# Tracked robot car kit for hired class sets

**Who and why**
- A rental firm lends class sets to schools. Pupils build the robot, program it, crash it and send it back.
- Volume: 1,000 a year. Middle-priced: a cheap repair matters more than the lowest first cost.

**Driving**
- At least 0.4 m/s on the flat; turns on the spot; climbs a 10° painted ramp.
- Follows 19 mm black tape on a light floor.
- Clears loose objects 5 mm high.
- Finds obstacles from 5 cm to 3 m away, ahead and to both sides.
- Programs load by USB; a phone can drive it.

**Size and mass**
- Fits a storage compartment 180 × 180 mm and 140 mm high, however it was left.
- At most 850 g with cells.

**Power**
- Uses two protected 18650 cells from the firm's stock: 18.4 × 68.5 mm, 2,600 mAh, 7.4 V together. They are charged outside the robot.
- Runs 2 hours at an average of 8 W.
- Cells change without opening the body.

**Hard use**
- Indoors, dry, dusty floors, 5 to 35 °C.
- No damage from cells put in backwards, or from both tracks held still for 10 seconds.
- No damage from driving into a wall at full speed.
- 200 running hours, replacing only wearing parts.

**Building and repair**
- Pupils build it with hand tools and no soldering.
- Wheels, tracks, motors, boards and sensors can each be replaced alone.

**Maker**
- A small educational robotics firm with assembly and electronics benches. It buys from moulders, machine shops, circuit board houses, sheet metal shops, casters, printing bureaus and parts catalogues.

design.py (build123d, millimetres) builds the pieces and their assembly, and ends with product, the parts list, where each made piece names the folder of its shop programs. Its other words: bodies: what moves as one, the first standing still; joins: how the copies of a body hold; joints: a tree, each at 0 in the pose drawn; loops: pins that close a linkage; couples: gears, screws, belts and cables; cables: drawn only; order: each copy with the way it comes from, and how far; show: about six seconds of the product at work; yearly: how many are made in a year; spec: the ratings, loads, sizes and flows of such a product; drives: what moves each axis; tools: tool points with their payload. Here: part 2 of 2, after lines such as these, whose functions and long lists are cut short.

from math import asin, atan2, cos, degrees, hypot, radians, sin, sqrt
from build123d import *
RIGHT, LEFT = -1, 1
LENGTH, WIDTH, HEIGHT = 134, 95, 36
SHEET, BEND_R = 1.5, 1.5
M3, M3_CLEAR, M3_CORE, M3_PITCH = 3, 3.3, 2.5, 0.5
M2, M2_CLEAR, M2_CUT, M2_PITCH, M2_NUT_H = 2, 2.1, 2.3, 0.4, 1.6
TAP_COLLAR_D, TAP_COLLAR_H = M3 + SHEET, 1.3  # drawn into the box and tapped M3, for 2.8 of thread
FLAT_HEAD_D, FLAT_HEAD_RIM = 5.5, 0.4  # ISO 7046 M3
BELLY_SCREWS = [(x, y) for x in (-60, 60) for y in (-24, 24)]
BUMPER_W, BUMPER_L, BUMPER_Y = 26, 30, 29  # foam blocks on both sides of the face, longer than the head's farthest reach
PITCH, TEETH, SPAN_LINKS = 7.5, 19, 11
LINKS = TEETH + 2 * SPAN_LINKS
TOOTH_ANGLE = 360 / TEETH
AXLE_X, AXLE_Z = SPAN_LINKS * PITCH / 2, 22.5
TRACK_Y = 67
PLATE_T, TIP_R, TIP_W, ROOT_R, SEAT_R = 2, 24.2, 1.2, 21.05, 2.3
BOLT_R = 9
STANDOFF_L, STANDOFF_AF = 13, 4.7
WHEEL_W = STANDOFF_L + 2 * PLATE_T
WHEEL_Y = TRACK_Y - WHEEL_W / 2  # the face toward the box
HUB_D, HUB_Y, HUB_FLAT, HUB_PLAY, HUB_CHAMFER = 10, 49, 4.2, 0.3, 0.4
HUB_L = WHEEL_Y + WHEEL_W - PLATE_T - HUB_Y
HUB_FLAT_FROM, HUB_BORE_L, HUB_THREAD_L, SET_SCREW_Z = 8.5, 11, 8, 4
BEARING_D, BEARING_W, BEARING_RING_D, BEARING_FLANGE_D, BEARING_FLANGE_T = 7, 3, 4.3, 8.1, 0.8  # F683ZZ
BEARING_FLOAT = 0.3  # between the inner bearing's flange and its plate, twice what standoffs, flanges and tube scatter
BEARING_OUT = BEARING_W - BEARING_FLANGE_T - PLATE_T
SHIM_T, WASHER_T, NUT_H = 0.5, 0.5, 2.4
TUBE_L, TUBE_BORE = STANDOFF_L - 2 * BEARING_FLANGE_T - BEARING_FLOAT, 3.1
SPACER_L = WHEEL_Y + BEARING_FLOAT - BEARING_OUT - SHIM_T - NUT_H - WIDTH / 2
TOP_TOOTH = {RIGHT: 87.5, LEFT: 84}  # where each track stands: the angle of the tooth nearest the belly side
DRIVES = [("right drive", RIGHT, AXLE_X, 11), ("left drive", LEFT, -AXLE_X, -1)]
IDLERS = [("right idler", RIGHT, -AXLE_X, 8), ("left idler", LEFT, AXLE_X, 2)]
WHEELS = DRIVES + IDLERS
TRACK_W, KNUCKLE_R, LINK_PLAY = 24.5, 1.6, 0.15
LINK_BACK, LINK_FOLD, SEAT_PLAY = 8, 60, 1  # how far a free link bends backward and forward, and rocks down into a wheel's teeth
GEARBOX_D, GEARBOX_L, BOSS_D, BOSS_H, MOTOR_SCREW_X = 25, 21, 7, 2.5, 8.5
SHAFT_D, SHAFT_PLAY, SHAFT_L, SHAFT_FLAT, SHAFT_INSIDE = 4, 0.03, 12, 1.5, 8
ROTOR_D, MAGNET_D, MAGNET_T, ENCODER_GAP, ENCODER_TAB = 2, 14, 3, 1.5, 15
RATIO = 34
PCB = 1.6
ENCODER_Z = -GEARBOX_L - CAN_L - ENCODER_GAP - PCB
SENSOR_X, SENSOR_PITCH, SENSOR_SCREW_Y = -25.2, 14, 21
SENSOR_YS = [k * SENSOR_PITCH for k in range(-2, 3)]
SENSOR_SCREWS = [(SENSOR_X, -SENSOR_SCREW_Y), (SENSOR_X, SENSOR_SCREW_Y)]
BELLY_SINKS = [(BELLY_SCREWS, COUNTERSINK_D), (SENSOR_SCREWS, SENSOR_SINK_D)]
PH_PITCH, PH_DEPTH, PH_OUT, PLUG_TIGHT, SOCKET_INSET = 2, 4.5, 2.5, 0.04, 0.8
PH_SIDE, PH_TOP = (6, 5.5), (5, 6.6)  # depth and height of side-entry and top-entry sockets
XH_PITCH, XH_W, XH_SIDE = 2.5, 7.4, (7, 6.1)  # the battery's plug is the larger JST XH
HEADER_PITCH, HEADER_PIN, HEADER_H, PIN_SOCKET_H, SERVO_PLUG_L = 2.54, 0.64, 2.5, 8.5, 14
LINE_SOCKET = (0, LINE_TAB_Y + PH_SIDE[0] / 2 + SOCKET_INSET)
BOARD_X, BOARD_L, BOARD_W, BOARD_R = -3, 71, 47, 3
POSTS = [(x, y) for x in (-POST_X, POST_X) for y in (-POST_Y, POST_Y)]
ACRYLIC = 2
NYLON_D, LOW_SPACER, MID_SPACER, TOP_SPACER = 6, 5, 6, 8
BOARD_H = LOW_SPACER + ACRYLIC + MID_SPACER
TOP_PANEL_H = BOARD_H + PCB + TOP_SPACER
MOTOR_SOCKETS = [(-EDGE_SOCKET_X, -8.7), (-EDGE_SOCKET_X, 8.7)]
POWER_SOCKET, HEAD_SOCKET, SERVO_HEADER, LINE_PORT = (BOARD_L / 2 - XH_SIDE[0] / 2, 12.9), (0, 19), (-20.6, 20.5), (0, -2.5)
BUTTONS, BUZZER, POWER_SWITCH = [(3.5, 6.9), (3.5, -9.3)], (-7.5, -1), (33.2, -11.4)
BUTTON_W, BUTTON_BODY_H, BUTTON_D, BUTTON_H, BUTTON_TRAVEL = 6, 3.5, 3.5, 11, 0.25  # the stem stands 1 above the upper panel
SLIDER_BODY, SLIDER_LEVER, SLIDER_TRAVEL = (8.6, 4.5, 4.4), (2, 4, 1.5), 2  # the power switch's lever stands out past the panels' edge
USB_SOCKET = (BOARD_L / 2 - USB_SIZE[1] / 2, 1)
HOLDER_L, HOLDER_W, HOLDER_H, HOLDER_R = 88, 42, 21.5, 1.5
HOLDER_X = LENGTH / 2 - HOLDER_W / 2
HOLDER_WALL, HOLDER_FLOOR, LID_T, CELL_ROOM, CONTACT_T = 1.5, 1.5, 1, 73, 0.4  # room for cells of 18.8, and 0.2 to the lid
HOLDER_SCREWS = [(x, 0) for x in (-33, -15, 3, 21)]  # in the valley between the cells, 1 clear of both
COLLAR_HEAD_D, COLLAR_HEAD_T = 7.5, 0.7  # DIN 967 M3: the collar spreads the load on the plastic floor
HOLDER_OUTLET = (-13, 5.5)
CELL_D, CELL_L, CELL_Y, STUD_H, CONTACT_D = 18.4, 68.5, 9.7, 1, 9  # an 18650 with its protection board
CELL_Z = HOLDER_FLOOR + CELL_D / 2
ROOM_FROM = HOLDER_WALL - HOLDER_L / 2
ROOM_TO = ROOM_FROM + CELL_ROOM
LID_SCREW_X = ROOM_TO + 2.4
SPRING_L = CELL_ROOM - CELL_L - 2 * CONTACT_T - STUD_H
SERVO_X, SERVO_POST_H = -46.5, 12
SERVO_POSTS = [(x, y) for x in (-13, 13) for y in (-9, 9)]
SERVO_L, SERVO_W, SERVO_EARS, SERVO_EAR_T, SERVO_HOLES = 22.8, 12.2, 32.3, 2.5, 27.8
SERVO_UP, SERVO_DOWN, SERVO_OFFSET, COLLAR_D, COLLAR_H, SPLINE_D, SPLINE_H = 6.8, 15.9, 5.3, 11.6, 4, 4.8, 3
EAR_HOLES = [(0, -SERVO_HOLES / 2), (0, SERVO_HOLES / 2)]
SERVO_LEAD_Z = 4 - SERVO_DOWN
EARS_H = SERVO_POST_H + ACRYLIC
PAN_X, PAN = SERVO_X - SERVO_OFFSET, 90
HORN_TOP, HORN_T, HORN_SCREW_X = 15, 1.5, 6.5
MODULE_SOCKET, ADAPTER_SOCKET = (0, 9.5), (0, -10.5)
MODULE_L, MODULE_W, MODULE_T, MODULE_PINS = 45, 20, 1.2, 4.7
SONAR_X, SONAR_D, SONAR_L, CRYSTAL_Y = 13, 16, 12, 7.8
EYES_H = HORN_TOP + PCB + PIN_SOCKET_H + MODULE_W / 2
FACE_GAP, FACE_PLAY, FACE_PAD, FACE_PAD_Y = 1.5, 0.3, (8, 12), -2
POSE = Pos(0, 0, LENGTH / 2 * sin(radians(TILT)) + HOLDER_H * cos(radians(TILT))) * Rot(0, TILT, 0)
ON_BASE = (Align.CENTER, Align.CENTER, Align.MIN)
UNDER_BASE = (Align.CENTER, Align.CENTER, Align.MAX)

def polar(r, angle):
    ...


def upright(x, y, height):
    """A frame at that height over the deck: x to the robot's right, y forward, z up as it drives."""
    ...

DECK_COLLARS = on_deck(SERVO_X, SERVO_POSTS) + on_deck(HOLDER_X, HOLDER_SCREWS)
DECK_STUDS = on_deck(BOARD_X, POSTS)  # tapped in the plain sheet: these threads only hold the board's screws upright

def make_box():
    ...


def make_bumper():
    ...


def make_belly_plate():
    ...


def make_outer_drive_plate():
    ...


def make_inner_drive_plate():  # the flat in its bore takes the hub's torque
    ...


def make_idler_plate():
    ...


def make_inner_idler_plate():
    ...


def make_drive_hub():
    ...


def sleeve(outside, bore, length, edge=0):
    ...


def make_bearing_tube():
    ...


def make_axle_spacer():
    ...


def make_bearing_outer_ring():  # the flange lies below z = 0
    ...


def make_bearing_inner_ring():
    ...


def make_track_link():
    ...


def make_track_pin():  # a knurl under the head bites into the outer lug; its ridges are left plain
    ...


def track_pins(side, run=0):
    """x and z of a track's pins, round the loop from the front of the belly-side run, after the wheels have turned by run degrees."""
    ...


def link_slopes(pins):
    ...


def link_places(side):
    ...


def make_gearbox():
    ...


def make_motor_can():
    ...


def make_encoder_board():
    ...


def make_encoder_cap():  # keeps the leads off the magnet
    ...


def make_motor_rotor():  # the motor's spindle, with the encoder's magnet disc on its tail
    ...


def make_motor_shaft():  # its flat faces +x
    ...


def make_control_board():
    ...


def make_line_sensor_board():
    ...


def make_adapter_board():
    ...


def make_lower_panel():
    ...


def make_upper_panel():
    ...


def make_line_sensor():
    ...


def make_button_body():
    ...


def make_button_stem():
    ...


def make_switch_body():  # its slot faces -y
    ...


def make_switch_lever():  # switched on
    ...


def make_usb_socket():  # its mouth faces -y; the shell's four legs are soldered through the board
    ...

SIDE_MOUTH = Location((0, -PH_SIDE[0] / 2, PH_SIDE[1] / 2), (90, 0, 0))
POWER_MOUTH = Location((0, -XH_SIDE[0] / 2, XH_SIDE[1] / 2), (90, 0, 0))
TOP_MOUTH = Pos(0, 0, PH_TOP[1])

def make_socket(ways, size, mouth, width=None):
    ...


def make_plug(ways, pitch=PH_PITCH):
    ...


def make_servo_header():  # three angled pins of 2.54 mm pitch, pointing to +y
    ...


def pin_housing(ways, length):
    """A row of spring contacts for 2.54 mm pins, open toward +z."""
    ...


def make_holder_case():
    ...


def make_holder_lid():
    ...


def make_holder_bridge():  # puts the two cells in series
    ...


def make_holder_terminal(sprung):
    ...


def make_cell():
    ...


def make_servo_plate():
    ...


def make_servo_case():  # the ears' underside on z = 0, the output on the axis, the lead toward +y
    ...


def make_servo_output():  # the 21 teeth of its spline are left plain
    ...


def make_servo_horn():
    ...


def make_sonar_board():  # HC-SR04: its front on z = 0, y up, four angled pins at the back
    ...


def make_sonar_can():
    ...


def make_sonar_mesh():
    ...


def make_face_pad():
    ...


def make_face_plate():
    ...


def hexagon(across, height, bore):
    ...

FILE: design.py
def make_lock_nut():
    with BuildPart() as nut:
        add(hexagon(5.5, NUT_H, M3))
        Cylinder(2.6, 4, align=ON_BASE)
        fillet(nut.faces().sort_by(Axis.Z)[-1].edges(), 0.5)
        Hole(M3 / 2)
    return nut.part


def make_servo_post():
    with BuildPart() as post:
        add(hexagon(5.5, SERVO_POST_H, M3))
        Cylinder(M3 / 2, SERVO_POST_H)
    return post.part


def hex_socket(across, top, depth):
    with BuildPart() as socket:
        with BuildSketch(Plane.XY.offset(top)):
            RegularPolygon(across / 2, 6, major_radius=False)
        extrude(amount=-depth)
    return socket.part


def cross_recess(span, top):
    with BuildPart() as recess:
        for plane in (Plane.XZ, Plane.YZ):
            with BuildSketch(plane):
                Polygon((-span / 2, top), (-span / 6, top - span / 2), (span / 6, top - span / 2), (span / 2, top), align=None)
            extrude(amount=span / 9, both=True)
    return recess.part


def make_cap_screw(length):  # ISO 4762 M3
    with BuildPart() as screw:
        Cylinder(M3 / 2, length, align=UNDER_BASE)
        chamfer(screw.edges().sort_by(Axis.Z)[0], 0.35)
        Cylinder(2.75, 3, align=ON_BASE)
        chamfer(screw.faces().sort_by(Axis.Z)[-1].edges(), 0.25)
        add(hex_socket(2.5, 3, 1.65), mode=Mode.SUBTRACT)
    return screw.part


def make_pan_screw(d, length, head_d, head_h):
    with BuildPart() as screw:
        Cylinder(d / 2, length, align=UNDER_BASE)
        chamfer(screw.edges().sort_by(Axis.Z)[0], 0.12 * d)
        Cylinder(head_d / 2, head_h, align=ON_BASE)
        fillet(screw.faces().sort_by(Axis.Z)[-1].edges(), 0.55 * head_h)
        add(cross_recess(0.53 * head_d, head_h), mode=Mode.SUBTRACT)
    return screw.part


def make_holder_screw():  # DIN 967 M3 x 6
    with BuildPart() as screw:
        add(make_pan_screw(M3, 6, 5.6, 2.4))
        Cylinder(COLLAR_HEAD_D / 2, COLLAR_HEAD_T, align=ON_BASE)
    return screw.part


def make_countersunk_screw(length):  # ISO 7046 M3: the top of its head on z = 0
    with BuildPart() as screw:
        with BuildSketch(Plane.XZ):
            Polygon((0, 0), (0, -length), (1.2, -length), (M3 / 2, 0.3 - length), (M3 / 2, -1.65), (FLAT_HEAD_D / 2, -FLAT_HEAD_RIM), (FLAT_HEAD_D / 2, 0), align=None)
        revolve(axis=Axis.Z)
        add(cross_recess(3.2, 0), mode=Mode.SUBTRACT)
    return screw.part


def make_set_screw():  # ISO 4026 M3 x 4
    with BuildPart() as screw:
        Cylinder(M3 / 2, 4, align=UNDER_BASE)
        chamfer(screw.edges().sort_by(Axis.Z)[0], 0.35)
        add(hex_socket(1.5, 0, 1.2), mode=Mode.SUBTRACT)
    return screw.part


# ---------------------------------------------------------------- where the groups stand, in the chassis frame

def wheel_place(wheel):
    """On the face of a wheel that looks toward the box: z outward along the axle, x through the index spoke."""
    _, side, x, teeth = wheel
    across, up = polar(1, TOP_TOOTH[side] + teeth * TOOTH_ANGLE)
    return Location(Plane((x, side * WHEEL_Y, AXLE_Z), x_dir=(across, 0, up), z_dir=(0, side, 0)))


def along_axle(wheel, y, inward=False):
    """On a wheel's axle, y from the robot's middle."""
    return wheel_place(wheel) * Pos(0, 0, y - WHEEL_Y) * Rot(180 * inward, 0, 0)


FLIP = Rot(180, 0, 0)
WALL_Y = WIDTH / 2 - SHEET  # inner face of a side wall
BUMPERS = [Location(Plane((-LENGTH / 2, side * BUMPER_Y, HEIGHT / 2), x_dir=(0, 1, 0), z_dir=(-1, 0, 0))) for side in (RIGHT, LEFT)]
BOLTS = [Rot(0, 0, angle) * Pos(BOLT_R, 0, 0) for angle in (0, 120, 240)]
MOTORS = [Location(Plane((x, side * WALL_Y, AXLE_Z), x_dir=(side, 0, 0), z_dir=(0, side, 0))) for _, side, x, _ in DRIVES]
BEARINGS = [place for w in IDLERS for place in (along_axle(w, WHEEL_Y + PLATE_T + BEARING_FLOAT, True), along_axle(w, WHEEL_Y + WHEEL_W - PLATE_T))]
TRACKS = {side: link_places(side) for side in (RIGHT, LEFT)}
STACK = upright(BOARD_X, 0, 0)
BOARD = STACK * Pos(0, 0, BOARD_H)
BOARD_TOP = BOARD * Pos(0, 0, PCB)
LINE_BOARD = upright(SENSOR_X, 0, WASHER_T - HEIGHT)
HOLDER = upright(HOLDER_X, 0, 0)
SERVO_BASE = upright(SERVO_X, 0, 0)
SERVO = upright(PAN_X, 0, EARS_H)
HEAD = SERVO * Rot(0, 0, PAN)
ADAPTER_TOP = HEAD * Pos(0, 0, HORN_TOP + PCB)
MODULE = HEAD * Location(Plane((0, MODULE_SOCKET[1] + MODULE_PINS, EYES_H), x_dir=(-1, 0, 0), z_dir=(0, 1, 0)))
SIX_WAY = [m * Pos(ENCODER_TAB - PH_SIDE[0] / 2, 0, ENCODER_Z) * FLIP * Rot(0, 0, 90) for m in MOTORS] + [BOARD_TOP * Pos(*s) * Rot(0, 0, -90) for s in MOTOR_SOCKETS]
FOUR_WAY = [BOARD_TOP * Pos(*HEAD_SOCKET), ADAPTER_TOP * Pos(*ADAPTER_SOCKET)]
LINE_OUT, LINE_IN = LINE_BOARD * Pos(*LINE_SOCKET, PCB), BOARD * Pos(*LINE_PORT) * FLIP
KEYS, SLIDER = [BOARD_TOP * Pos(*spot) for spot in BUTTONS], BOARD_TOP * Pos(*POWER_SWITCH) * Rot(0, 0, 90)
POWER_IN = BOARD_TOP * Pos(*POWER_SOCKET) * Rot(0, 0, 90)
USB_IN = BOARD_TOP * Pos(*USB_SOCKET) * Rot(0, 0, 90)
SERVO_PLUG = BOARD_TOP * Pos(*SERVO_HEADER) * Pos(0, HEADER_H / 2 + SERVO_PLUG_L, HEADER_H / 2 + 0.2) * Rot(90, 0, 0)
TO_RIGHT = Location(Plane((0, 0, 0), x_dir=(0, 1, 0), z_dir=(1, 0, 0)))
TO_LEFT = Location(Plane((0, 0, 0), x_dir=(0, 1, 0), z_dir=(-1, 0, 0)))

if __name__ == "__main__":
    link, pin = make_track_link(), make_track_pin()
    outer_plate, inner_plate, idler_plate, inner_idler_plate = make_outer_drive_plate(), make_inner_drive_plate(), make_idler_plate(), make_inner_idler_plate()
    hub, tube, spacer = make_drive_hub(), make_bearing_tube(), make_axle_spacer()
    standoff, cap_screw, axle_screw, set_screw = hexagon(STANDOFF_AF, STANDOFF_L, M3), make_cap_screw(8), make_cap_screw(35), make_set_screw()
    outer_ring, inner_ring, shim = make_bearing_outer_ring(), make_bearing_inner_ring(), sleeve(BEARING_RING_D, TUBE_BORE, SHIM_T)
    nut, lock_nut, washer = hexagon(5.5, NUT_H, M3), make_lock_nut(), sleeve(7, 3.2, WASHER_T)
    small_nut, holder_screw, button_body, button_stem = hexagon(4, M2_NUT_H, M2), make_holder_screw(), make_button_body(), make_button_stem()
    pan_screw, long_screw = (make_pan_screw(M3, length, 5.6, 2.4) for length in (6, 30))
    ear_screw, horn_screw, adapter_screw = (make_pan_screw(M2, length, 4, 1.6) for length in (8, 4, 5))
    flat_screw, sensor_screw, post, sensor, cell = make_countersunk_screw(6), make_countersunk_screw(8), make_servo_post(), make_line_sensor(), make_cell()
    gearbox, can, encoder, cap, rotor, shaft = make_gearbox(), make_motor_can(), make_encoder_board(), make_encoder_cap(), make_motor_rotor(), make_motor_shaft()
    low_spacer, mid_spacer, top_spacer = (sleeve(NYLON_D, 3.2, length, 0.2) for length in (LOW_SPACER, MID_SPACER, TOP_SPACER))
    socket_6, socket_4, plug_6, plug_4, plug_7 = make_socket(6, PH_SIDE, SIDE_MOUTH), make_socket(4, PH_TOP, TOP_MOUTH), make_plug(6), make_plug(4), make_plug(7)
    sonar_can, sonar_mesh, bumper = make_sonar_can(), make_sonar_mesh(), make_bumper()
    sensor_screws = [Pos(x, y, 0) for x, y in SENSOR_SCREWS]
    head_proud, sensor_proud = (FLAT_HEAD_RIM + (FLAT_HEAD_D - sink) / 2 for _, sink in BELLY_SINKS)
    assembly = Compound(children=[
        POSE * make_box(),  # Box-1
        POSE * Pos(0, 0, HEIGHT) * make_belly_plate(),  # Belly plate-1
        *[POSE * place * bumper for place in BUMPERS],  # Bumper
        *[POSE * Pos(x, y, HEIGHT + SHEET + head_proud) * Rot(0, 0, 25) * flat_screw for x, y in BELLY_SCREWS],  # Countersunk screw
        *[POSE * HOLDER * Pos(x, y, HOLDER_FLOOR) * holder_screw for x, y in HOLDER_SCREWS],  # Holder screw
        *[POSE * m * gearbox for m in MOTORS],  # Gearbox
        *[POSE * m * can for m in MOTORS],  # Motor can
        *[POSE * m * encoder for m in MOTORS],  # Encoder board
        *[POSE * m * cap for m in MOTORS],  # Encoder cap
        *[POSE * m * rotor for m in MOTORS],  # Motor rotor
        *[POSE * along_axle(w, WALL_Y) * shaft for w in DRIVES],  # Motor shaft
        *[POSE * m * Pos(x, 0, SHEET) * pan_screw for m in MOTORS for x in (-MOTOR_SCREW_X, MOTOR_SCREW_X)],  # Pan screw
        *[POSE * along_axle(w, HUB_Y) * hub for w in DRIVES],  # Drive hub
        *[POSE * along_axle(w, HUB_Y + SET_SCREW_Z) * Pos(SHAFT_FLAT + 4, 0, 0) * Rot(0, 90, 0) * set_screw for w in DRIVES],  # Set screw
        *[POSE * wheel_place(w) * inner_plate for w in DRIVES],  # Inner drive plate
        *[POSE * wheel_place(w) * Pos(0, 0, WHEEL_W - PLATE_T) * outer_plate for w in DRIVES],  # Outer drive plate
        *[POSE * wheel_place(w) * inner_idler_plate for w in IDLERS],  # Inner idler plate
        *[POSE * wheel_place(w) * Pos(0, 0, WHEEL_W) * FLIP * idler_plate for w in IDLERS],  # Idler plate
        *[POSE * wheel_place(w) * bolt * Pos(0, 0, PLATE_T) * standoff for w in WHEELS for bolt in BOLTS],  # Wheel standoff
        *[POSE * wheel_place(w) * bolt * end * cap_screw for w in WHEELS for end in (FLIP, Pos(0, 0, WHEEL_W)) for bolt in BOLTS],  # Cap screw
        *[POSE * wheel_place(w) * Pos(0, 0, WHEEL_W) * cap_screw for w in DRIVES],  # Cap screw
        *[POSE * b * outer_ring for b in BEARINGS],  # Bearing outer ring
        *[POSE * b * Pos(0, 0, -BEARING_FLANGE_T) * inner_ring for b in BEARINGS],  # Bearing inner ring
        *[POSE * b * Pos(0, 0, BEARING_W - BEARING_FLANGE_T) * shim for b in BEARINGS],  # Shim
        *[POSE * along_axle(w, TRACK_Y + (BEARING_FLOAT - TUBE_L) / 2) * tube for w in IDLERS],  # Bearing tube
        *[POSE * along_axle(w, WHEEL_Y + WHEEL_W + BEARING_OUT + SHIM_T) * axle_screw for w in IDLERS],  # Axle screw
        *[POSE * along_axle(w, WIDTH / 2 + SPACER_L) * nut for w in IDLERS],  # Nut
        *[POSE * along_axle(w, WIDTH / 2) * spacer for w in IDLERS],  # Axle spacer
        *[POSE * along_axle(w, WALL_Y, True) * lock_nut for w in IDLERS],  # Lock nut
        *[POSE * place * link for side in TRACKS for place in TRACKS[side]],  # Track link
        *[POSE * place * Pos(0, side * TRACK_W / 2, 0) * Rot(-side * 90, 0, 0) * pin for side in TRACKS for place in TRACKS[side]],  # Track pin
        POSE * LINE_BOARD * make_line_sensor_board(),  # Line sensor board-1
        *[POSE * LINE_BOARD * Pos(y, 0, 0) * FLIP * sensor for y in SENSOR_YS],  # Line sensor
        *[POSE * s * Pos(0, 0, HEIGHT + SHEET + sensor_proud) * Rot(0, 0, 25) * sensor_screw for s in sensor_screws],  # Sensor screw
        *[POSE * s * Pos(0, 0, HEIGHT - WASHER_T) * washer for s in sensor_screws],  # Nylon washer
        *[POSE * s * Pos(0, 0, HEIGHT - WASHER_T - PCB - NUT_H) * nut for s in sensor_screws],  # Nut
        POSE * BOARD * make_control_board(),  # Control board-1
        POSE * STACK * Pos(0, 0, LOW_SPACER) * make_lower_panel(),  # Lower panel-1
        POSE * STACK * Pos(0, 0, TOP_PANEL_H) * make_upper_panel(),  # Upper panel-1
        *[POSE * STACK * Pos(x, y, 0) * low_spacer for x, y in POSTS],  # Low spacer
        *[POSE * STACK * Pos(x, y, LOW_SPACER + ACRYLIC) * mid_spacer for x, y in POSTS],  # Middle spacer
        *[POSE * BOARD_TOP * Pos(x, y, 0) * top_spacer for x, y in POSTS],  # Top spacer
        *[POSE * STACK * Pos(x, y, -SHEET) * FLIP * long_screw for x, y in POSTS],  # Board screw
        *[POSE * STACK * Pos(x, y, TOP_PANEL_H + ACRYLIC) * nut for x, y in POSTS],  # Nut
        *[POSE * key * button_body for key in KEYS],  # Button body
        *[POSE * key * button_stem for key in KEYS],  # Button stem
        POSE * SLIDER * make_switch_body(),  # Switch body-1
        POSE * SLIDER * make_switch_lever(),  # Switch lever-1
        *[POSE * s * socket_6 for s in SIX_WAY],  # Motor socket
        *[POSE * s * SIDE_MOUTH * plug_6 for s in SIX_WAY],  # Motor plug
        *[POSE * s * socket_4 for s in FOUR_WAY],  # Head socket
        *[POSE * s * TOP_MOUTH * plug_4 for s in FOUR_WAY],  # Head plug
        POSE * LINE_OUT * make_socket(7, PH_SIDE, SIDE_MOUTH),  # Line side socket-1
        POSE * LINE_IN * make_socket(7, PH_TOP, TOP_MOUTH),  # Line top socket-1
        *[POSE * mouth * plug_7 for mouth in (LINE_OUT * SIDE_MOUTH, LINE_IN * TOP_MOUTH)],  # Line plug
        POSE * POWER_IN * make_socket(2, XH_SIDE, POWER_MOUTH, XH_W),  # Power socket-1
        POSE * POWER_IN * POWER_MOUTH * make_plug(2, XH_PITCH),  # Power plug-1
        POSE * USB_IN * make_usb_socket(),  # USB socket-1
        POSE * BOARD_TOP * Pos(*SERVO_HEADER) * make_servo_header(),  # Servo header-1
        POSE * SERVO_PLUG * pin_housing(3, SERVO_PLUG_L),  # Servo plug-1
        POSE * HOLDER * make_holder_case(),  # Battery holder-1
        POSE * HOLDER * make_holder_lid(),  # Battery lid-1
        POSE * HOLDER * Pos(ROOM_FROM, 0, CELL_Z) * TO_RIGHT * make_holder_bridge(),  # Bridge contact-1
        POSE * HOLDER * Pos(ROOM_TO, CELL_Y, CELL_Z) * TO_LEFT * make_holder_terminal(False),  # Plus contact-1
        POSE * HOLDER * Pos(ROOM_TO, -CELL_Y, CELL_Z) * TO_LEFT * make_holder_terminal(True),  # Minus contact-1
        POSE * HOLDER * Pos(ROOM_FROM + CONTACT_T + SPRING_L, CELL_Y, CELL_Z) * TO_RIGHT * cell,  # Cell-1
        POSE * HOLDER * Pos(ROOM_TO - CONTACT_T - SPRING_L, -CELL_Y, CELL_Z) * TO_LEFT * cell,  # Cell-2
        *[POSE * SERVO_BASE * Pos(x, y, 0) * post for x, y in SERVO_POSTS],  # Servo standoff
        POSE * SERVO_BASE * Pos(0, 0, SERVO_POST_H) * make_servo_plate(),  # Servo plate-1
        *[POSE * SERVO_BASE * Pos(x, y, EARS_H) * pan_screw for x, y in SERVO_POSTS],  # Pan screw
        POSE * SERVO * make_servo_case(),  # Servo case-1
        *[POSE * SERVO_BASE * Pos(x, y, EARS_H + SERVO_EAR_T) * ear_screw for x, y in EAR_HOLES],  # Servo screw
        *[POSE * SERVO_BASE * Pos(x, y, SERVO_POST_H - M2_NUT_H) * small_nut for x, y in EAR_HOLES],  # Small nut
        POSE * HEAD * make_servo_output(),  # Servo output-1
        POSE * HEAD * make_servo_horn(),  # Servo horn-1
        POSE * HEAD * Pos(0, 0, HORN_TOP) * horn_screw,  # Horn screw-1
        POSE * HEAD * Pos(0, 0, HORN_TOP) * make_adapter_board(),  # Adapter board-1
        *[POSE * ADAPTER_TOP * Pos(x, 0, 0) * adapter_screw for x in (-HORN_SCREW_X, HORN_SCREW_X)],  # Adapter screw
        *[POSE * HEAD * Pos(x, 0, HORN_TOP - HORN_T - M2_NUT_H) * Rot(0, 0, 90) * small_nut for x in (-HORN_SCREW_X, HORN_SCREW_X)],  # Small nut
        POSE * HOLDER * Pos(LID_SCREW_X, 0, HOLDER_H) * make_pan_screw(1.7, 6, 3.2, 1.4),  # Lid screw-1
        POSE * ADAPTER_TOP * Pos(*MODULE_SOCKET) * pin_housing(4, PIN_SOCKET_H),  # Module socket-1
        POSE * MODULE * make_sonar_board(),  # Ultrasonic board-1
        *[POSE * MODULE * Pos(x, 0, 0) * sonar_can for x in (-SONAR_X, SONAR_X)],  # Ultrasonic transducer
        *[POSE * MODULE * Pos(x, 0, 0) * sonar_mesh for x in (-SONAR_X, SONAR_X)],  # Ultrasonic mesh
        POSE * MODULE * Pos(0, FACE_PAD_Y, 0) * make_face_pad(),  # Face pad-1
        POSE * MODULE * Pos(0, 0, FACE_GAP) * make_face_plate(),  # Face plate-1
    ])


# ---------------------------------------------------------------- the product

def at(place, *spot):
    return list((POSE * place * Pos(*spot)).position)


def way(place, *direction):
    return list((Vector(at(place, *direction)) - Vector(at(place, 0, 0, 0))).normalized())


def copies(name, *numbers):
    return [f"{name}-{n}" for n in numbers]


def run_of(name, first, count):
    return copies(name, *range(first, first + count))


def female(d, pitch, start, end):
    return {"male": False, "d": d, "pitch": pitch, "from": list(start), "to": list(end)}


def male(d, pitch, start, end):
    return {**female(d, pitch, start, end), "male": True}


def made(folder, material, finish, threads=()):
    return {"folder": folder, "material": material, "finish": finish, **({"threads": list(threads)} if threads else {})}


def unit(name, material, finish, grams, threads=()):
    return {"bought": name, "material": material, "finish": finish, "grams": grams, **({"threads": list(threads)} if threads else {})}


CHASSIS = Location()
ALU, BLUE, BLUE_ACRYLIC, IVORY = "aluminium 5052-H32", "#1462e0 anodised aluminium", "#1c7ae6 plastic", "#ece6d2 plastic"
GEARMOTOR = "gear motor 25GA370 with spur gearbox 34:1 and capped Hall encoder, 7.4 V, 210 rpm, 0.08 N m, stall 0.3 N m at 1.3 A"
BALL_BEARING = "flanged ball bearing F683ZZ, 3 x 7 x 3"
BATTERY_BOX = "battery holder with lid, spring contacts and leads, 2 x 18650, 88 x 42 x 21.5, 7.4 V 4 A"
MICRO_SERVO = "servo SG90 with two-arm horn, 9 g, plastic gears, 5 V 0.7 A, 0.15 N m"
SONAR = "ultrasonic range module HC-SR04, 5 V 15 mA"
BUTTON, SWITCH = "tactile switch 6 x 6 x 11, through-hole, 1.6 N", "slide switch SPDT, 8.6 x 4.4, 2 mm travel, lever 4, right angle"
BOX_THREADS = [(DECK_COLLARS, 0, SHEET + TAP_COLLAR_H), (DECK_STUDS, 0, SHEET), (BELLY_SCREWS, HEIGHT, HEIGHT - SHEET - TAP_COLLAR_H)]

pieces = {
    "Box": made("box", ALU, BLUE, [female(M3, M3_PITCH, (x, y, start), (x, y, end)) for spots, start, end in BOX_THREADS for x, y in spots]),
    "Belly plate": made("belly_plate", ALU, BLUE),
    "Outer drive plate": made("outer_drive_plate", ALU, BLUE),
    "Inner drive plate": made("inner_drive_plate", ALU, BLUE),
    "Idler plate": made("idler_plate", ALU, BLUE),
    "Inner idler plate": made("inner_idler_plate", ALU, BLUE),
    "Drive hub": made("drive_hub", "brass C360", "brass", [female(M3, M3_PITCH, (0, 0, HUB_L), (0, 0, HUB_L - HUB_THREAD_L)),
                                                          female(M3, M3_PITCH, (HUB_D / 2, 0, SET_SCREW_Z), (SHAFT_D / 2, 0, SET_SCREW_Z))]),
    "Bearing tube": made("bearing_tube", "stainless steel 303", "stainless steel"),
    "Axle spacer": made("axle_spacer", "aluminium 6061-T6", "aluminium"),
    "Track link": made("track_link", "acetal (POM)", "#1e1e20 plastic"),
    "Track pin": made("track_pin", "stainless steel 304", "dark grey steel"),
    "Control board": made("control_board", "FR4", "#143f8c plastic"),
    "Line sensor board": made("line_sensor_board", "FR4", "#143f8c plastic"),
    "Adapter board": made("adapter_board", "FR4", "#143f8c plastic"),
    "Lower panel": made("lower_panel", "acrylic", "clear"),
    "Upper panel": made("upper_panel", "acrylic", "clear"),
    "Servo plate": made("servo_plate", "acrylic", BLUE_ACRYLIC),
    "Face plate": made("face_plate", "acrylic", BLUE_ACRYLIC),
    "Gearbox": unit(GEARMOTOR, "steel", "zinc steel", 40, [female(M3, M3_PITCH, (x, 0, 0), (x, 0, -5.5)) for x in (-MOTOR_SCREW_X, MOTOR_SCREW_X)]),
    "Motor can": unit(GEARMOTOR, "steel", "zinc steel", 48),
    "Encoder board": unit(GEARMOTOR, "FR4", "green plastic", 2),
    "Encoder cap": unit(GEARMOTOR, "ABS", "black plastic", 0.9),
    "Motor rotor": unit(GEARMOTOR, "steel", "blackened steel", 4),
    "Motor shaft": unit(GEARMOTOR, "steel", "steel", 2),
    "Bearing outer ring": unit(BALL_BEARING, "steel", "steel", 0.37),
    "Bearing inner ring": unit(BALL_BEARING, "steel", "steel", 0.16),
    "Shim": unit("shim ring 3 x 4.3 x 0.5, steel", "steel", "steel", 0.03),
    "Wheel standoff": unit("hexagon standoff M3 x 13, female-female, 4.7 across flats, brass", "brass", "brass", 1.5,
                           [female(M3, M3_PITCH, (0, 0, z), (0, 0, STANDOFF_L / 2)) for z in (0, STANDOFF_L)]),
    "Servo standoff": unit("male-female hexagon standoff M3 x 12 + 6, 5.5 across flats, brass", "brass", "brass", 2.67,
                           [male(M3, M3_PITCH, (0, 0, 0), (0, 0, -6)), female(M3, M3_PITCH, (0, 0, SERVO_POST_H), (0, 0, 6))]),
    "Countersunk screw": unit("countersunk screw ISO 7046 M3 x 6, cross recess", "steel", "nickel", 0.35, [male(M3, M3_PITCH, (0, 0, -1.65), (0, 0, -6))]),
    "Sensor screw": unit("countersunk screw ISO 7046 M3 x 8, cross recess", "steel", "nickel", 0.45, [male(M3, M3_PITCH, (0, 0, -1.65), (0, 0, -8))]),
    "Holder screw": unit("pan head screw with collar DIN 967 M3 x 6, cross recess", "steel", "nickel", 0.8, [male(M3, M3_PITCH, (0, 0, 0), (0, 0, -6))]),
    # The M3 screws are bought with a locking patch, which their standard names leave out
    "Cap screw": {"bought": "ISO4762 M3x8", "finish": "stainless steel"},
    "Axle screw": {"bought": "ISO4762 M3x35", "finish": "stainless steel"},
    "Set screw": {"bought": "ISO4026 M3x4"},
    "Pan screw": {"bought": "ISO7045 M3x6"},
    "Board screw": {"bought": "ISO7045 M3x30"},
    "Servo screw": {"bought": "ISO7045 M2x8"},
    "Horn screw": {"bought": "ISO7045 M2x4"},
    "Adapter screw": {"bought": "ISO7045 M2x5"},
    "Lid screw": {"bought": "TAPPING 1.7x6"},
    "Nut": {"bought": "ISO4032 M3"},
    "Lock nut": {"bought": "ISO10511 M3"},
    "Small nut": {"bought": "ISO4032 M2"},
    "Nylon washer": {"bought": "NYLON M3"},
    "Low spacer": unit("round spacer M3 x 5, bore 3.2, outside 6, nylon", "pa6", "natural white nylon", 0.115),
    "Middle spacer": unit("round spacer M3 x 6, bore 3.2, outside 6, nylon", "pa6", "natural white nylon", 0.14),
    "Top spacer": unit("round spacer M3 x 8, bore 3.2, outside 6, nylon", "pa6", "natural white nylon", 0.18),
    "Line sensor": unit("reflective infrared sensor ITR20001/T, 20 mA", "black plastic", "#18181a plastic", 0.3),
    "Button body": unit(BUTTON, "pa6", "black plastic", 0.25),
    "Button stem": unit(BUTTON, "pom", "black plastic", 0.11),
    "Switch body": unit(SWITCH, "zinc steel", "zinc steel", 0.37),
    "Switch lever": unit(SWITCH, "pom", "black plastic", 0.04),
    "Motor socket": unit("socket JST PH S6B-PH-SM4-TB, 6-way, side entry, 2 A", "pa6", IVORY, 0.6),
    "Motor plug": unit("plug JST PHR-6 with crimp contacts, 2 A", "pa6", "white plastic", 0.3),
    "Head socket": unit("socket JST PH B4B-PH-SM4-TB, 4-way, top entry, 2 A", "pa6", IVORY, 0.45),
    "Head plug": unit("plug JST PHR-4 with crimp contacts, 2 A", "pa6", "white plastic", 0.2),
    "Line side socket": unit("socket JST PH S7B-PH-SM4-TB, 7-way, side entry, 2 A", "pa6", IVORY, 0.7),
    "Line top socket": unit("socket JST PH B7B-PH-SM4-TB, 7-way, top entry, 2 A", "pa6", IVORY, 0.7),
    "Line plug": unit("plug JST PHR-7 with crimp contacts, 2 A", "pa6", "white plastic", 0.35),
    "Power socket": unit("socket JST XH S2B-XH-A-1, 2-way, side entry, 3 A", "pa6", IVORY, 0.3),
    "Power plug": unit("plug JST XHP-2 with crimp contacts, 3 A", "pa6", "white plastic", 0.1),
    "USB socket": unit("socket USB-C for USB 2.0, side entry, shell legs through the board", "steel", "nickel", 0.9),
    "Servo header": unit("pin header, angled, 1x3, 2.54 mm pitch", "pa6", "black plastic", 0.2),
    "Servo plug": unit("servo plug, 3-way, 2.54 mm pitch, 3 A", "pa6", "black plastic", 0.4),
    "Module socket": unit("socket strip for the HC-SR04, 4-way, 2.54 mm pitch", "pa6", "black plastic", 0.35),
    "Battery holder": unit(BATTERY_BOX, "ABS", "#202022 plastic", 19),
    "Battery lid": unit(BATTERY_BOX, "ABS", "#202022 plastic", 4),
    "Bridge contact": unit(BATTERY_BOX, "steel", "nickel", 1.2),
    "Plus contact": unit(BATTERY_BOX, "steel", "nickel", 0.4),
    "Minus contact": unit(BATTERY_BOX, "steel", "nickel", 0.6),
    "Cell": unit("protected lithium-ion cell 18650, 18.4 x 68.5, 3.7 V 2600 mAh, cuts off at 6 A and at 2.5 V", "steel", "#2a4fb0 plastic", 47),
    "Servo case": unit(MICRO_SERVO, "PC", "#1a35b8 plastic", 8.3),
    "Servo output": unit(MICRO_SERVO, "pom", "white plastic", 0.3, [female(M2, M2_PITCH, (0, 0, SERVO_UP + COLLAR_H + SPLINE_H), (0, 0, SERVO_UP + COLLAR_H - 1.5))]),
    "Servo horn": unit(MICRO_SERVO, "pom", "white plastic", 0.4),
    "Face pad": unit("double-sided adhesive foam tape, 8 x 12 x 1.5", "foam", "grey foam", 0.1),
    "Bumper": unit("self-adhesive block of closed-cell polyethylene foam, 33 kg/m3, 50 kPa at 25% squeeze, 26 x 26 x 30", "foam", "grey foam", 0.7),
    "Ultrasonic board": unit(SONAR, "FR4", "#143f8c plastic", 4),
    "Ultrasonic transducer": unit(SONAR, "aluminium", "aluminium", 2.1),
    "Ultrasonic mesh": unit(SONAR, "steel", "black paint", 0.1),
}


def wheel_frame(k):
    """The standoffs and the six screws of the k-th wheel."""
    return run_of("Wheel standoff", 3 * k + 1, 3), run_of("Cap screw", 6 * k + 1, 3), run_of("Cap screw", 6 * k + 4, 3)


bodies = {"chassis": ["Box-1"], "head": copies("Ultrasonic transducer", 1, 2) + copies("Ultrasonic mesh", 1, 2) + copies("Adapter screw", 1, 2) + copies("Small nut", 3, 4) + [
    "Face pad-1", "Servo output-1", "Servo horn-1", "Horn screw-1", "Adapter board-1", "Module socket-1", "Head socket-2", "Head plug-2", "Ultrasonic board-1", "Face plate-1"]}
joints = [{"name": "head pan", "type": "hinge", "on": "chassis", "moves": "head", "at": at(SERVO, 0, 0, SERVO_UP + COLLAR_H), "axis": way(SERVO, 0, 0, 1), "range": [-90 - PAN, 90 - PAN]}]
drives = [{"joint": "head pan", "by": ["Servo case-1", "Servo output-1"], "rated": 0.05, "peak": 0.15, "speed": 500}]
for n, (name, key) in enumerate(zip(("user button", "reset button"), KEYS), 1):
    bodies[name] = [f"Button stem-{n}"]
    joints.append({"name": name, "type": "slide", "on": "chassis", "moves": name, "at": at(key, 0, 0, BUTTON_H), "axis": way(key, 0, 0, -1), "range": [0, BUTTON_TRAVEL]})
bodies["power switch"] = ["Switch lever-1"]
joints.append({"name": "power switch", "type": "slide", "on": "chassis", "moves": "power switch", "at": at(SLIDER, 0, 0, SLIDER_BODY[2] / 2), "axis": way(SLIDER, 1, 0, 0),
               "range": [0, SLIDER_TRAVEL]})
couples, loops = [], []

joins = [["Servo horn-1", "Servo output-1", "press"], ["Module socket-1", "Adapter board-1", "solder"], ["Head socket-2", "Adapter board-1", "solder"],
         ["Ultrasonic board-1", "Module socket-1", "press"], ["Line side socket-1", "Line sensor board-1", "solder"],
         ["Line plug-1", "Line side socket-1", "press"], ["Line plug-2", "Line top socket-1", "press"], ["Power plug-1", "Power socket-1", "press"], ["Servo plug-1", "Servo header-1", "press"]]
joins += [["Face pad-1", side, "glue"] for side in ("Face plate-1", "Ultrasonic board-1")]
joins += [[block, "Box-1", "glue"] for block in copies("Bumper", 1, 2)]
joins += [[sensor, "Line sensor board-1", "solder"] for sensor in run_of("Line sensor", 1, 5)]
BOARD_SOCKETS = ["Motor socket-3", "Motor socket-4", "Head socket-1", "Power socket-1", "Servo header-1", "USB socket-1"]
joins += [[part, "Control board-1", "solder"] for part in BOARD_SOCKETS + ["Line top socket-1", "Button body-1", "Button body-2", "Switch body-1"]]
joins += [[f"Motor socket-{n}", f"Encoder board-{n}", "solder"] for n in (1, 2)]
joins += [[f"Motor plug-{n}", f"Motor socket-{n}", "press"] for n in range(1, 5)] + [[f"Head plug-{n}", f"Head socket-{n}", "press"] for n in (1, 2)]
joins += [[f"Bearing outer ring-{2 * n}", f"Idler plate-{n}", "press"] for n in (1, 2)]

ACROSS = way(CHASSIS, 0, 1, 0)
for k, wheel in enumerate(WHEELS):
    name, n = wheel[0], k % 2 + 1
    bodies[name] = [copy for part in wheel_frame(k) for copy in part]
    joints.append({"name": name, "type": "hinge", "on": "chassis", "moves": name, "at": at(wheel_place(wheel), 0, 0, 0), "axis": ACROSS})
    if wheel in DRIVES:
        rotor = name.replace("drive", "rotor")
        bodies[name] += [f"{piece}-{n}" for piece in ("Motor shaft", "Drive hub", "Set screw", "Inner drive plate", "Outer drive plate")] + [f"Cap screw-{24 + n}"]
        bodies[rotor] = [f"Motor rotor-{n}"]
        joints.append({"name": rotor, "type": "hinge", "on": "chassis", "moves": rotor, "at": at(MOTORS[k], 0, 0, -GEARBOX_L), "axis": ACROSS})
        couples.append({"follows": rotor, "drive": name, "ratio": RATIO, "between": [f"Motor rotor-{n}", f"Motor shaft-{n}"], "unit": True})
        drives.append({"joint": name, "by": [f"Gearbox-{n}", f"Motor shaft-{n}"], "rated": 0.08, "peak": 0.3, "speed": 1260})
    else:
        bodies[name] += [f"Idler plate-{n}", f"Inner idler plate-{n}"] + run_of("Bearing outer ring", 2 * n - 1, 2)


def link_bends(side, run=0):
    """The angle at each pin, between a link and the one before it."""
    slopes = link_slopes(track_pins(side, run))
    return [(slopes[i] - slopes[i - 1] + 180) % 360 - 180 for i in range(LINKS)]


SIDE_NAME = {RIGHT: "right", LEFT: "left"}
FIRST_LINK = {RIGHT: SPAN_LINKS, LEFT: 2 * SPAN_LINKS + (TEETH + 1) // 2}
for k, side in enumerate(TRACKS):
    name, bends = SIDE_NAME[side], link_bends(side)
    for i in [(FIRST_LINK[side] + step) % LINKS for step in range(LINKS)]:
        body, before, n = f"{name} link {i + 1}", f"{name} link {(i - 1) % LINKS + 1}", k * LINKS + i + 1
        bodies[body] = [f"Track link-{n}", f"Track pin-{n}"]
        joins.append([f"Track pin-{n}", f"Track link-{n}", "press"])
        hinge = {"at": at(TRACKS[side][i], 0, 0, 0), "axis": ACROSS}
        if i == FIRST_LINK[side]:
            joints.append({"name": f"{name} seat", "type": "hinge", "on": DRIVES[k][0], "moves": body, **hinge, "limp": True, "range": [-LINK_FOLD, SEAT_PLAY]})
            loops.append({"between": [before, body], **hinge})
        else:
            joints.append({"name": f"{name} pin {i + 1}", "type": "hinge", "on": before, "moves": body, **hinge,
                           "limp": True, "range": [-LINK_BACK - bends[i], LINK_FOLD - bends[i]]})
    couples.append({"follows": IDLERS[k][0], "drive": DRIVES[k][0], "ratio": 1, "between": [f"Outer drive plate-{k + 1}", f"Idler plate-{k + 1}"],
                    "belt": f"Track link-{k * LINKS + FIRST_LINK[side] + 1}"})


def running(right, left, pan, seconds):
    move = {"head pan": pan - PAN}
    for side, halves in ((RIGHT, right), (LEFT, left)):
        name, run = SIDE_NAME[side], TOP_TOOTH[side] - 90 + halves * TOOTH_ANGLE / 2
        move.update({f"{name} drive": run, f"{name} seat": 0})
        move.update({f"{name} pin {i + 1}": round(now - drawn, 3) for i, (drawn, now) in enumerate(zip(link_bends(side), link_bends(side, run))) if i != FIRST_LINK[side]})
    return {"move": move, "seconds": seconds, "steady": True}


show = [{"move": {"user button": depth}, "seconds": 0.15} for depth in (BUTTON_TRAVEL, 0)]
show += [running(n, n, PAN * (1 - n / 17), 0.12) for n in range(1, 18)] + [running(17, 17, -90, 0.8), running(17, 17, 0, 0.8)]
show += [running(n, n, 0, 0.12) for n in range(16, 8, -1)] + [running(9 - n, 9 + n, PAN * n / 8, 0.18) for n in range(1, 9)]


def put(what, place=CHASSIS, direction=None, travel=0):
    step = {"put": [what] if isinstance(what, str) else what}
    return {**step, "from": way(place, *direction), "travel": travel} if direction else step


def moves(*steps):
    return [list(Vector(way(CHASSIS, *step)) * Vector(step).length) for step in steps]


def group(name, steps):
    return {"group": name, "steps": steps}


OUT, IN = (0, 0, 1), (0, 0, -1)
# The board's four screws go in first, from inside: they stand out of the deck as studs, and each layer of the stack is threaded onto them.
order = [put("Box-1"), put(run_of("Board screw", 1, 4), STACK, IN, 35)]
for n, (motor, wheel) in enumerate(zip(MOTORS, DRIVES), 1):
    order += [group(f"motor {n}", [put([f"{piece}-{n}" for piece in ("Gearbox", "Motor can", "Encoder board", "Encoder cap", "Motor rotor", "Motor shaft")]),
                                   put(f"Motor socket-{n}", motor, IN, 10), put(f"Motor plug-{n}", motor, (1, 0, 0), 10)]),
              {"put": [f"@motor {n}"], "path": moves((0, -wheel[1] * 14, 0), (wheel[1] * 6, 0, 0), (0, 0, 40))},
              put(run_of("Pan screw", 2 * n - 1, 2), motor, OUT, 10)]
order += [put(run_of("Servo standoff", 1, 4), STACK, OUT, 10),
          put(["Battery holder-1", "Bridge contact-1", "Plus contact-1", "Minus contact-1"], STACK, OUT, 10), put(run_of("Holder screw", 1, 4), STACK, OUT, 30)]
for k, wheel in enumerate(WHEELS):
    place, n, (standoffs, inner_screws, outer_screws) = wheel_place(wheel), k % 2 + 1, wheel_frame(k)
    if wheel in DRIVES:
        order += [group(wheel[0], [put(f"Outer drive plate-{n}"), put(standoffs, place, IN, 5), put(outer_screws, place, OUT, 10), put(f"Inner drive plate-{n}", place, IN, 5),
                                   put(inner_screws, place, IN, 10), put(f"Drive hub-{n}", place, IN, 20), put(f"Cap screw-{24 + n}", place, OUT, 10)]),
                  put(f"@{wheel[0]}", place, OUT, 15), put(f"Set screw-{n}", place, (1, 0, 0), 8)]
    else:
        inner, outer = ([f"Bearing outer ring-{b}", f"Bearing inner ring-{b}"] for b in (2 * n - 1, 2 * n))
        order += [group(wheel[0], [put(f"Idler plate-{n}"), put(outer, place, IN, 5), put(standoffs, place, IN, 5), put(outer_screws, place, OUT, 10),
                                   put(f"Shim-{2 * n}", place, OUT, 5), put(f"Axle screw-{n}", place, OUT, 45), put(f"Bearing tube-{n}", place, IN, 40), put(inner, place, IN, 30),
                                   put(f"Inner idler plate-{n}", place, IN, 30), put(f"Shim-{2 * n - 1}", place, IN, 25), put(f"Nut-{n}", place, IN, 25),
                                   put(inner_screws, place, IN, 10)]),
                  put(f"Axle spacer-{n}", place, OUT, 10), put(f"@{wheel[0]}", place, OUT, 20), put(f"Lock nut-{n}", place, IN, 11)]
order += [group("control board", [put("Control board-1"), put(BOARD_SOCKETS, STACK, OUT, 10), put("Line top socket-1", STACK, IN, 10),
                                  *[put(copies("Button body", n) + copies("Button stem", n), STACK, OUT, 10) for n in (1, 2)], put(["Switch body-1", "Switch lever-1"], STACK, OUT, 10)]),
          put(run_of("Low spacer", 1, 4), STACK, OUT, 30), put("Lower panel-1", STACK, OUT, 30), put(run_of("Middle spacer", 1, 4), STACK, OUT, 30),
          put("@control board", STACK, OUT, 25), put(run_of("Top spacer", 1, 4), STACK, OUT, 20), put("Upper panel-1", STACK, OUT, 10), put(run_of("Nut", 5, 4), STACK, OUT, 6),
          put(copies("Motor plug", 3, 4), STACK, (-1, 0, 0), 10), put("Power plug-1", STACK, (1, 0, 0), 10), put("Line plug-2", STACK, IN, 20), put("Servo plug-1", STACK, (0, 1, 0), 8),
          group("servo", [put("Servo plate-1"), put(["Servo case-1", "Servo output-1"], STACK, OUT, 20), put(copies("Servo screw", 1, 2), STACK, OUT, 10),
                          put(copies("Small nut", 1, 2), STACK, IN, 5)]),
          put("@servo", STACK, OUT, 20), put(run_of("Pan screw", 5, 4), STACK, OUT, 10),
          group("adapter", [put("Adapter board-1"), put(["Module socket-1", "Head socket-2"], STACK, OUT, 10), put("Servo horn-1", STACK, IN, 10),
                            put(copies("Adapter screw", 1, 2), STACK, OUT, 10), put(copies("Small nut", 3, 4), STACK, IN, 5)]),
          put("@adapter", STACK, OUT, 10), put("Horn screw-1", STACK, OUT, 15), put(copies("Head plug", 1, 2), STACK, OUT, 12)]
# Its slack is set at the idler's slot: the screw is drawn outward until the track lies straight, and the lock nut is tightened through the open belly.
for k, side in enumerate(TRACKS):
    closing = SPAN_LINKS // 2  # the last link is swung in from inside the loop, in the middle of a straight run
    order += [put(f"Track link-{k * LINKS + i % LINKS + 1}", TRACKS[side][i % LINKS], OUT, 8) for i in range(closing + 1, closing + LINKS)]
    order += [{"put": [f"Track link-{k * LINKS + closing + 1}"], "turn": {"at": at(TRACKS[side][closing], 0, 0, 0), "axis": ACROSS, "angle": LINK_FOLD},
               "path": moves((1.3, 0, 0.75), (0, 0, -11), (0, side * 30, 0))}]
    order += [put(run_of("Track pin", k * LINKS + 1, LINKS), CHASSIS, (0, side, 0), 28)]
order += [group("belly", [put("Line sensor board-1"), put(run_of("Line sensor", 1, 5), STACK, IN, 10), put("Line side socket-1", STACK, OUT, 10), put("Line plug-1", STACK, (0, -1, 0), 10),
                          put(copies("Nylon washer", 1, 2), STACK, IN, 10), put("Belly plate-1", STACK, IN, 10), put(copies("Sensor screw", 1, 2), STACK, IN, 10), put(copies("Nut", 3, 4), STACK, OUT, 6)]),
          put("@belly", STACK, IN, 15), put(run_of("Countersunk screw", 1, 4), STACK, IN, 10), put(copies("Bumper", 1, 2), STACK, (0, 1, 0), 10),
          group("sonar", [put(["Ultrasonic board-1"] + copies("Ultrasonic transducer", 1, 2) + copies("Ultrasonic mesh", 1, 2)),
                           put("Face pad-1", MODULE, OUT, 15), put("Face plate-1", MODULE, OUT, 15)]),
          put("@sonar", STACK, OUT, 20), put(copies("Cell", 1, 2), STACK, OUT, 25), put("Battery lid-1", STACK, (-1, 0, 0), 85), put("Lid screw-1", STACK, OUT, 8)]


def wire(d, finish, stops):
    """stops: body, point and direction, in the chassis frame."""
    return {"d": d, "finish": finish, "through": [[body, at(CHASSIS, *point), way(CHASSIS, *heading)] for body, point, heading in stops]}


def ribbon(finishes, stops, last="chassis"):
    """Wires side by side. stops: the ribbon's middle, its direction and the step from one wire to the next."""
    owners = ["chassis"] * (len(stops) - 1) + [last]
    return [wire(SIGNAL_D, finish, [(body, Vector(point) + Vector(step) * (k - (len(finishes) - 1) / 2), heading) for body, (point, heading, step) in zip(owners, stops)])
            for k, finish in enumerate(finishes)]


def spot(place, *point):
    return (place * Pos(*point)).position


def plug_end(mouth, across=0):
    return spot(mouth, across, 0, PH_OUT - 0.9)


def through_left_slot(x, socket):
    """Out of the box, round the lower panel's edge and into a motor socket of the control board."""
    end = plug_end(socket * SIDE_MOUTH)
    return [((x, 28, 6.5), (0, 0.7, -0.7), (1.15, 0, 0)), ((x, 32.2, 0.75), (0, 0.6, -0.8), (1.15, 0, 0)), ((x, 38, -2.9), (0, 1, -0.25), (1.2, 0, 0)),
            (((x + 2 * end.X) / 3, 44.5, -10.3), (0, 0, -1), (1.7, 0, 0)), (end, (0, -1, 0), (PH_PITCH, 0, 0))]


def battery_lead(finish, k, inside):
    """From a contact of the holder, in at the box's open corner, along the deck and up through the right slot; k is 0 or 1."""
    outlet = spot(HOLDER, HOLDER_L / 2 - 0.7, HOLDER_OUTLET[0] + 1 - 2 * k, HOLDER_OUTLET[1])
    stops = inside + [(outlet, (0, -1, 0)), ((59 + 2.2 * k, -50, 0.5 - k), (0.25, 0, 1)), ((62.2 + k, -49.6, 7.5 - 2.5 * k), (0.45, 0.15, 0.9)),
                      ((64.6, -46.8, 14 - 3.5 * k), (0.08, 0.6, 0.8)), ((63.6, -41.5, 17 - 3.5 * k), (-0.4, 0.9, 0.1)), ((57.5, -36.5, 12.5 - 3 * k), (-0.7, 0.1, -0.7)),
                      ((47, -38 - 1.6 * k, 5), (-1, -0.1, -0.2)), ((17, -39 - 1.6 * k, 4.5), (-1, 0, 0)), ((-0.5 - 2.5 * k, -33 - k, 7), (-1, 0.3, -0.1)),
                      ((-9 - 3 * k, -32.3, 0.75), (-0.5, -0.35, -0.8)), ((-12.3 - 2.7 * k, -38.5, -3), (-0.25, -1, -0.2)), ((-14.2 - 2.5 * k, -45, -10.3), (-0.1, 0, -1)),
                      (plug_end(POWER_IN * POWER_MOUTH, XH_PITCH * (k - 0.5)), (0, 1, 0))]
    return wire(POWER_D, finish, [("chassis", *stop) for stop in stops])


# VBAT  7.4 V from two protected 18650 cells in series, which are charged outside the robot; 1.1 A in use. Red and black leads, XH plug (3 A),
#       a resettable 24 V fuse that holds 1.5 A and trips at 3 A, then two transistors back to back,
#       which the power switch works: they cut everything, and block reversed cells. The board accepts 6 to 12 V.
#       It feeds the DRV8848 dual bridge (18 V, 1 A a channel, 2 A peak): each motor takes 0.4 A running and up to 1.3 A stalled, by wires 1 and 6 of its 6-way lead.
#       The bridge chops at 1.35 A when a motor is reversed at speed or stalls on 12 V, shuts down if it overheats, and reports a fault to the controller.
# +5V   from the board's step-down converter, 2 A, which can leave its switch on and so needs only 5.3 V: controller, both Hall encoders (wires 2 to 5 of the 6-way leads, to interrupt inputs),
#       servo (0.7 A stalled; 3-way lead, timer output), ultrasonic module (15 mA; 4-way lead), line sensors (90 mA; 7-way lead, five analogue inputs).
# +3V3  from a linear regulator, 0.1 A: Bluetooth module and inertial chip, both on the board.
# USB   data from the USB-C socket to the controller; two 5.1 kilohm resistors mark the robot as a device.
#       The cable's 5 V isn't used: the robot is switched on to load a program.
# There is no brake and no stop button: the bridge shorts a motor to stop it.
# Every lead runs pin to pin, and is made to the length of its run, so that nothing lies loose. The line sensors' lead has one fold,
# between the motors, which lets the belly plate lift far enough to unplug it
SIGNAL_D, POWER_D, WHITE = 1.1, 1.4, "white plastic"
CONTACT_X = ROOM_TO + HOLDER_WALL + 0.5
cables = [
    battery_lead("#c0281e plastic", 0, [(spot(HOLDER, CONTACT_X, CELL_Y, CELL_Z), (0.6, -1, 0)), ((44, -37, -9), (1, -0.1, 0.2)), ((54, -38.3, -6.2), (1, -0.45, 0.2))]),
    battery_lead("black plastic", 1, [(spot(HOLDER, CONTACT_X, -CELL_Y, CELL_Z), (0.6, -1, 0.6))]),
    *ribbon([WHITE] * 6, [(plug_end(SIX_WAY[0] * SIDE_MOUTH), (-1, 0, 0), (0, 0, PH_PITCH)), ((9, 17.5, 18), (-0.7, 0.55, -0.55), (0.2, 1, 0.75))] + through_left_slot(1.5, SIX_WAY[2])),
    *ribbon([WHITE] * 6, [(plug_end(SIX_WAY[1] * SIDE_MOUTH), (1, 0, 0), (0, 0, PH_PITCH)), ((-14.5, -2, 20.5), (0.2, 1, -0.3), (0.2, 0.3, 1.2)),
                          ((-10, 15, 14.5), (0.2, 1, -0.45), (0.9, 0.15, 0.75))] + through_left_slot(-7.5, SIX_WAY[3])),
    *ribbon([WHITE] * 7, [(plug_end(LINE_OUT * SIDE_MOUTH), (1, 0, 0), (0, PH_PITCH, 0)), ((12, 0, 31), (1, 0, 0), (0, 1.3, 0)),
                          ((18.5, 0, 24.5), (0, 0, -1), (0, 1.3, 0)), ((12, 0, 18), (-1, 0, 0), (0, 1.3, 0)), ((-1.5, 0, 17.5), (-1, 0, -0.1), (0, 1.3, 0)),
                          ((-7.5, 0, 11), (0, 0, -1), (0, 1.3, 0)), ((-3.5, 0, 3.5), (0.65, 0, -0.75), (0, 1.5, 0)),
                          (plug_end(LINE_IN * TOP_MOUTH), (0, 0, -1), (0, PH_PITCH, 0))]),
    *ribbon([WHITE] * 4, [(plug_end(FOUR_WAY[0] * TOP_MOUTH), (0, 0, -1), (0, PH_PITCH, 0)), ((-22, 0, -45), (0, 0, -1), (0, 1.2, 0)), ((-33, -1, -57), (-1, -0.1, 0), (0, 1.2, 0)),
                          (plug_end(FOUR_WAY[1] * TOP_MOUTH), (0, 0, 1), (-PH_PITCH, 0, 0))], "head"),
    *ribbon(["brown plastic", "red plastic", "orange plastic"],
            [(spot(SERVO, 0, SERVO_L / 2 - SERVO_OFFSET - 0.8, SERVO_LEAD_Z), (-1, 0, 0), (0, 1.15, 0)), ((-64, 7, -2.5), (0, 1, -0.1), (1.15, 0, 0)),
             ((-57, 20.5, -7), (0.85, 0.35, -0.5), (0.45, -1.1, 0)), (spot(SERVO_PLUG, 0, 0, 0), (1, 0, 0), (0, -HEADER_PITCH, 0))]),
]

product = {
    "name": "Tracked teaching robot",
    "yearly": 1000,
    "pieces": pieces,
    "bodies": bodies,
    "joins": joins,
    "joints": joints,
    "loops": loops,
    "couples": couples,
    "drives": drives,
    "cables": cables,
    "order": order,
    "show": show,
    "tools": [{"on": "Ultrasonic board-1", "at": at(MODULE, 0, 0, SONAR_L), "payload_kg": 0}],  # the head only looks
    "spec": {"grams": 750, "volts": 7.4, "watts": 8, "run_hours": 2,
             "loads": [{"joint": drive["joint"], "newton_metres": drive["peak"]} for drive in drives]},  # each drive stalled
}
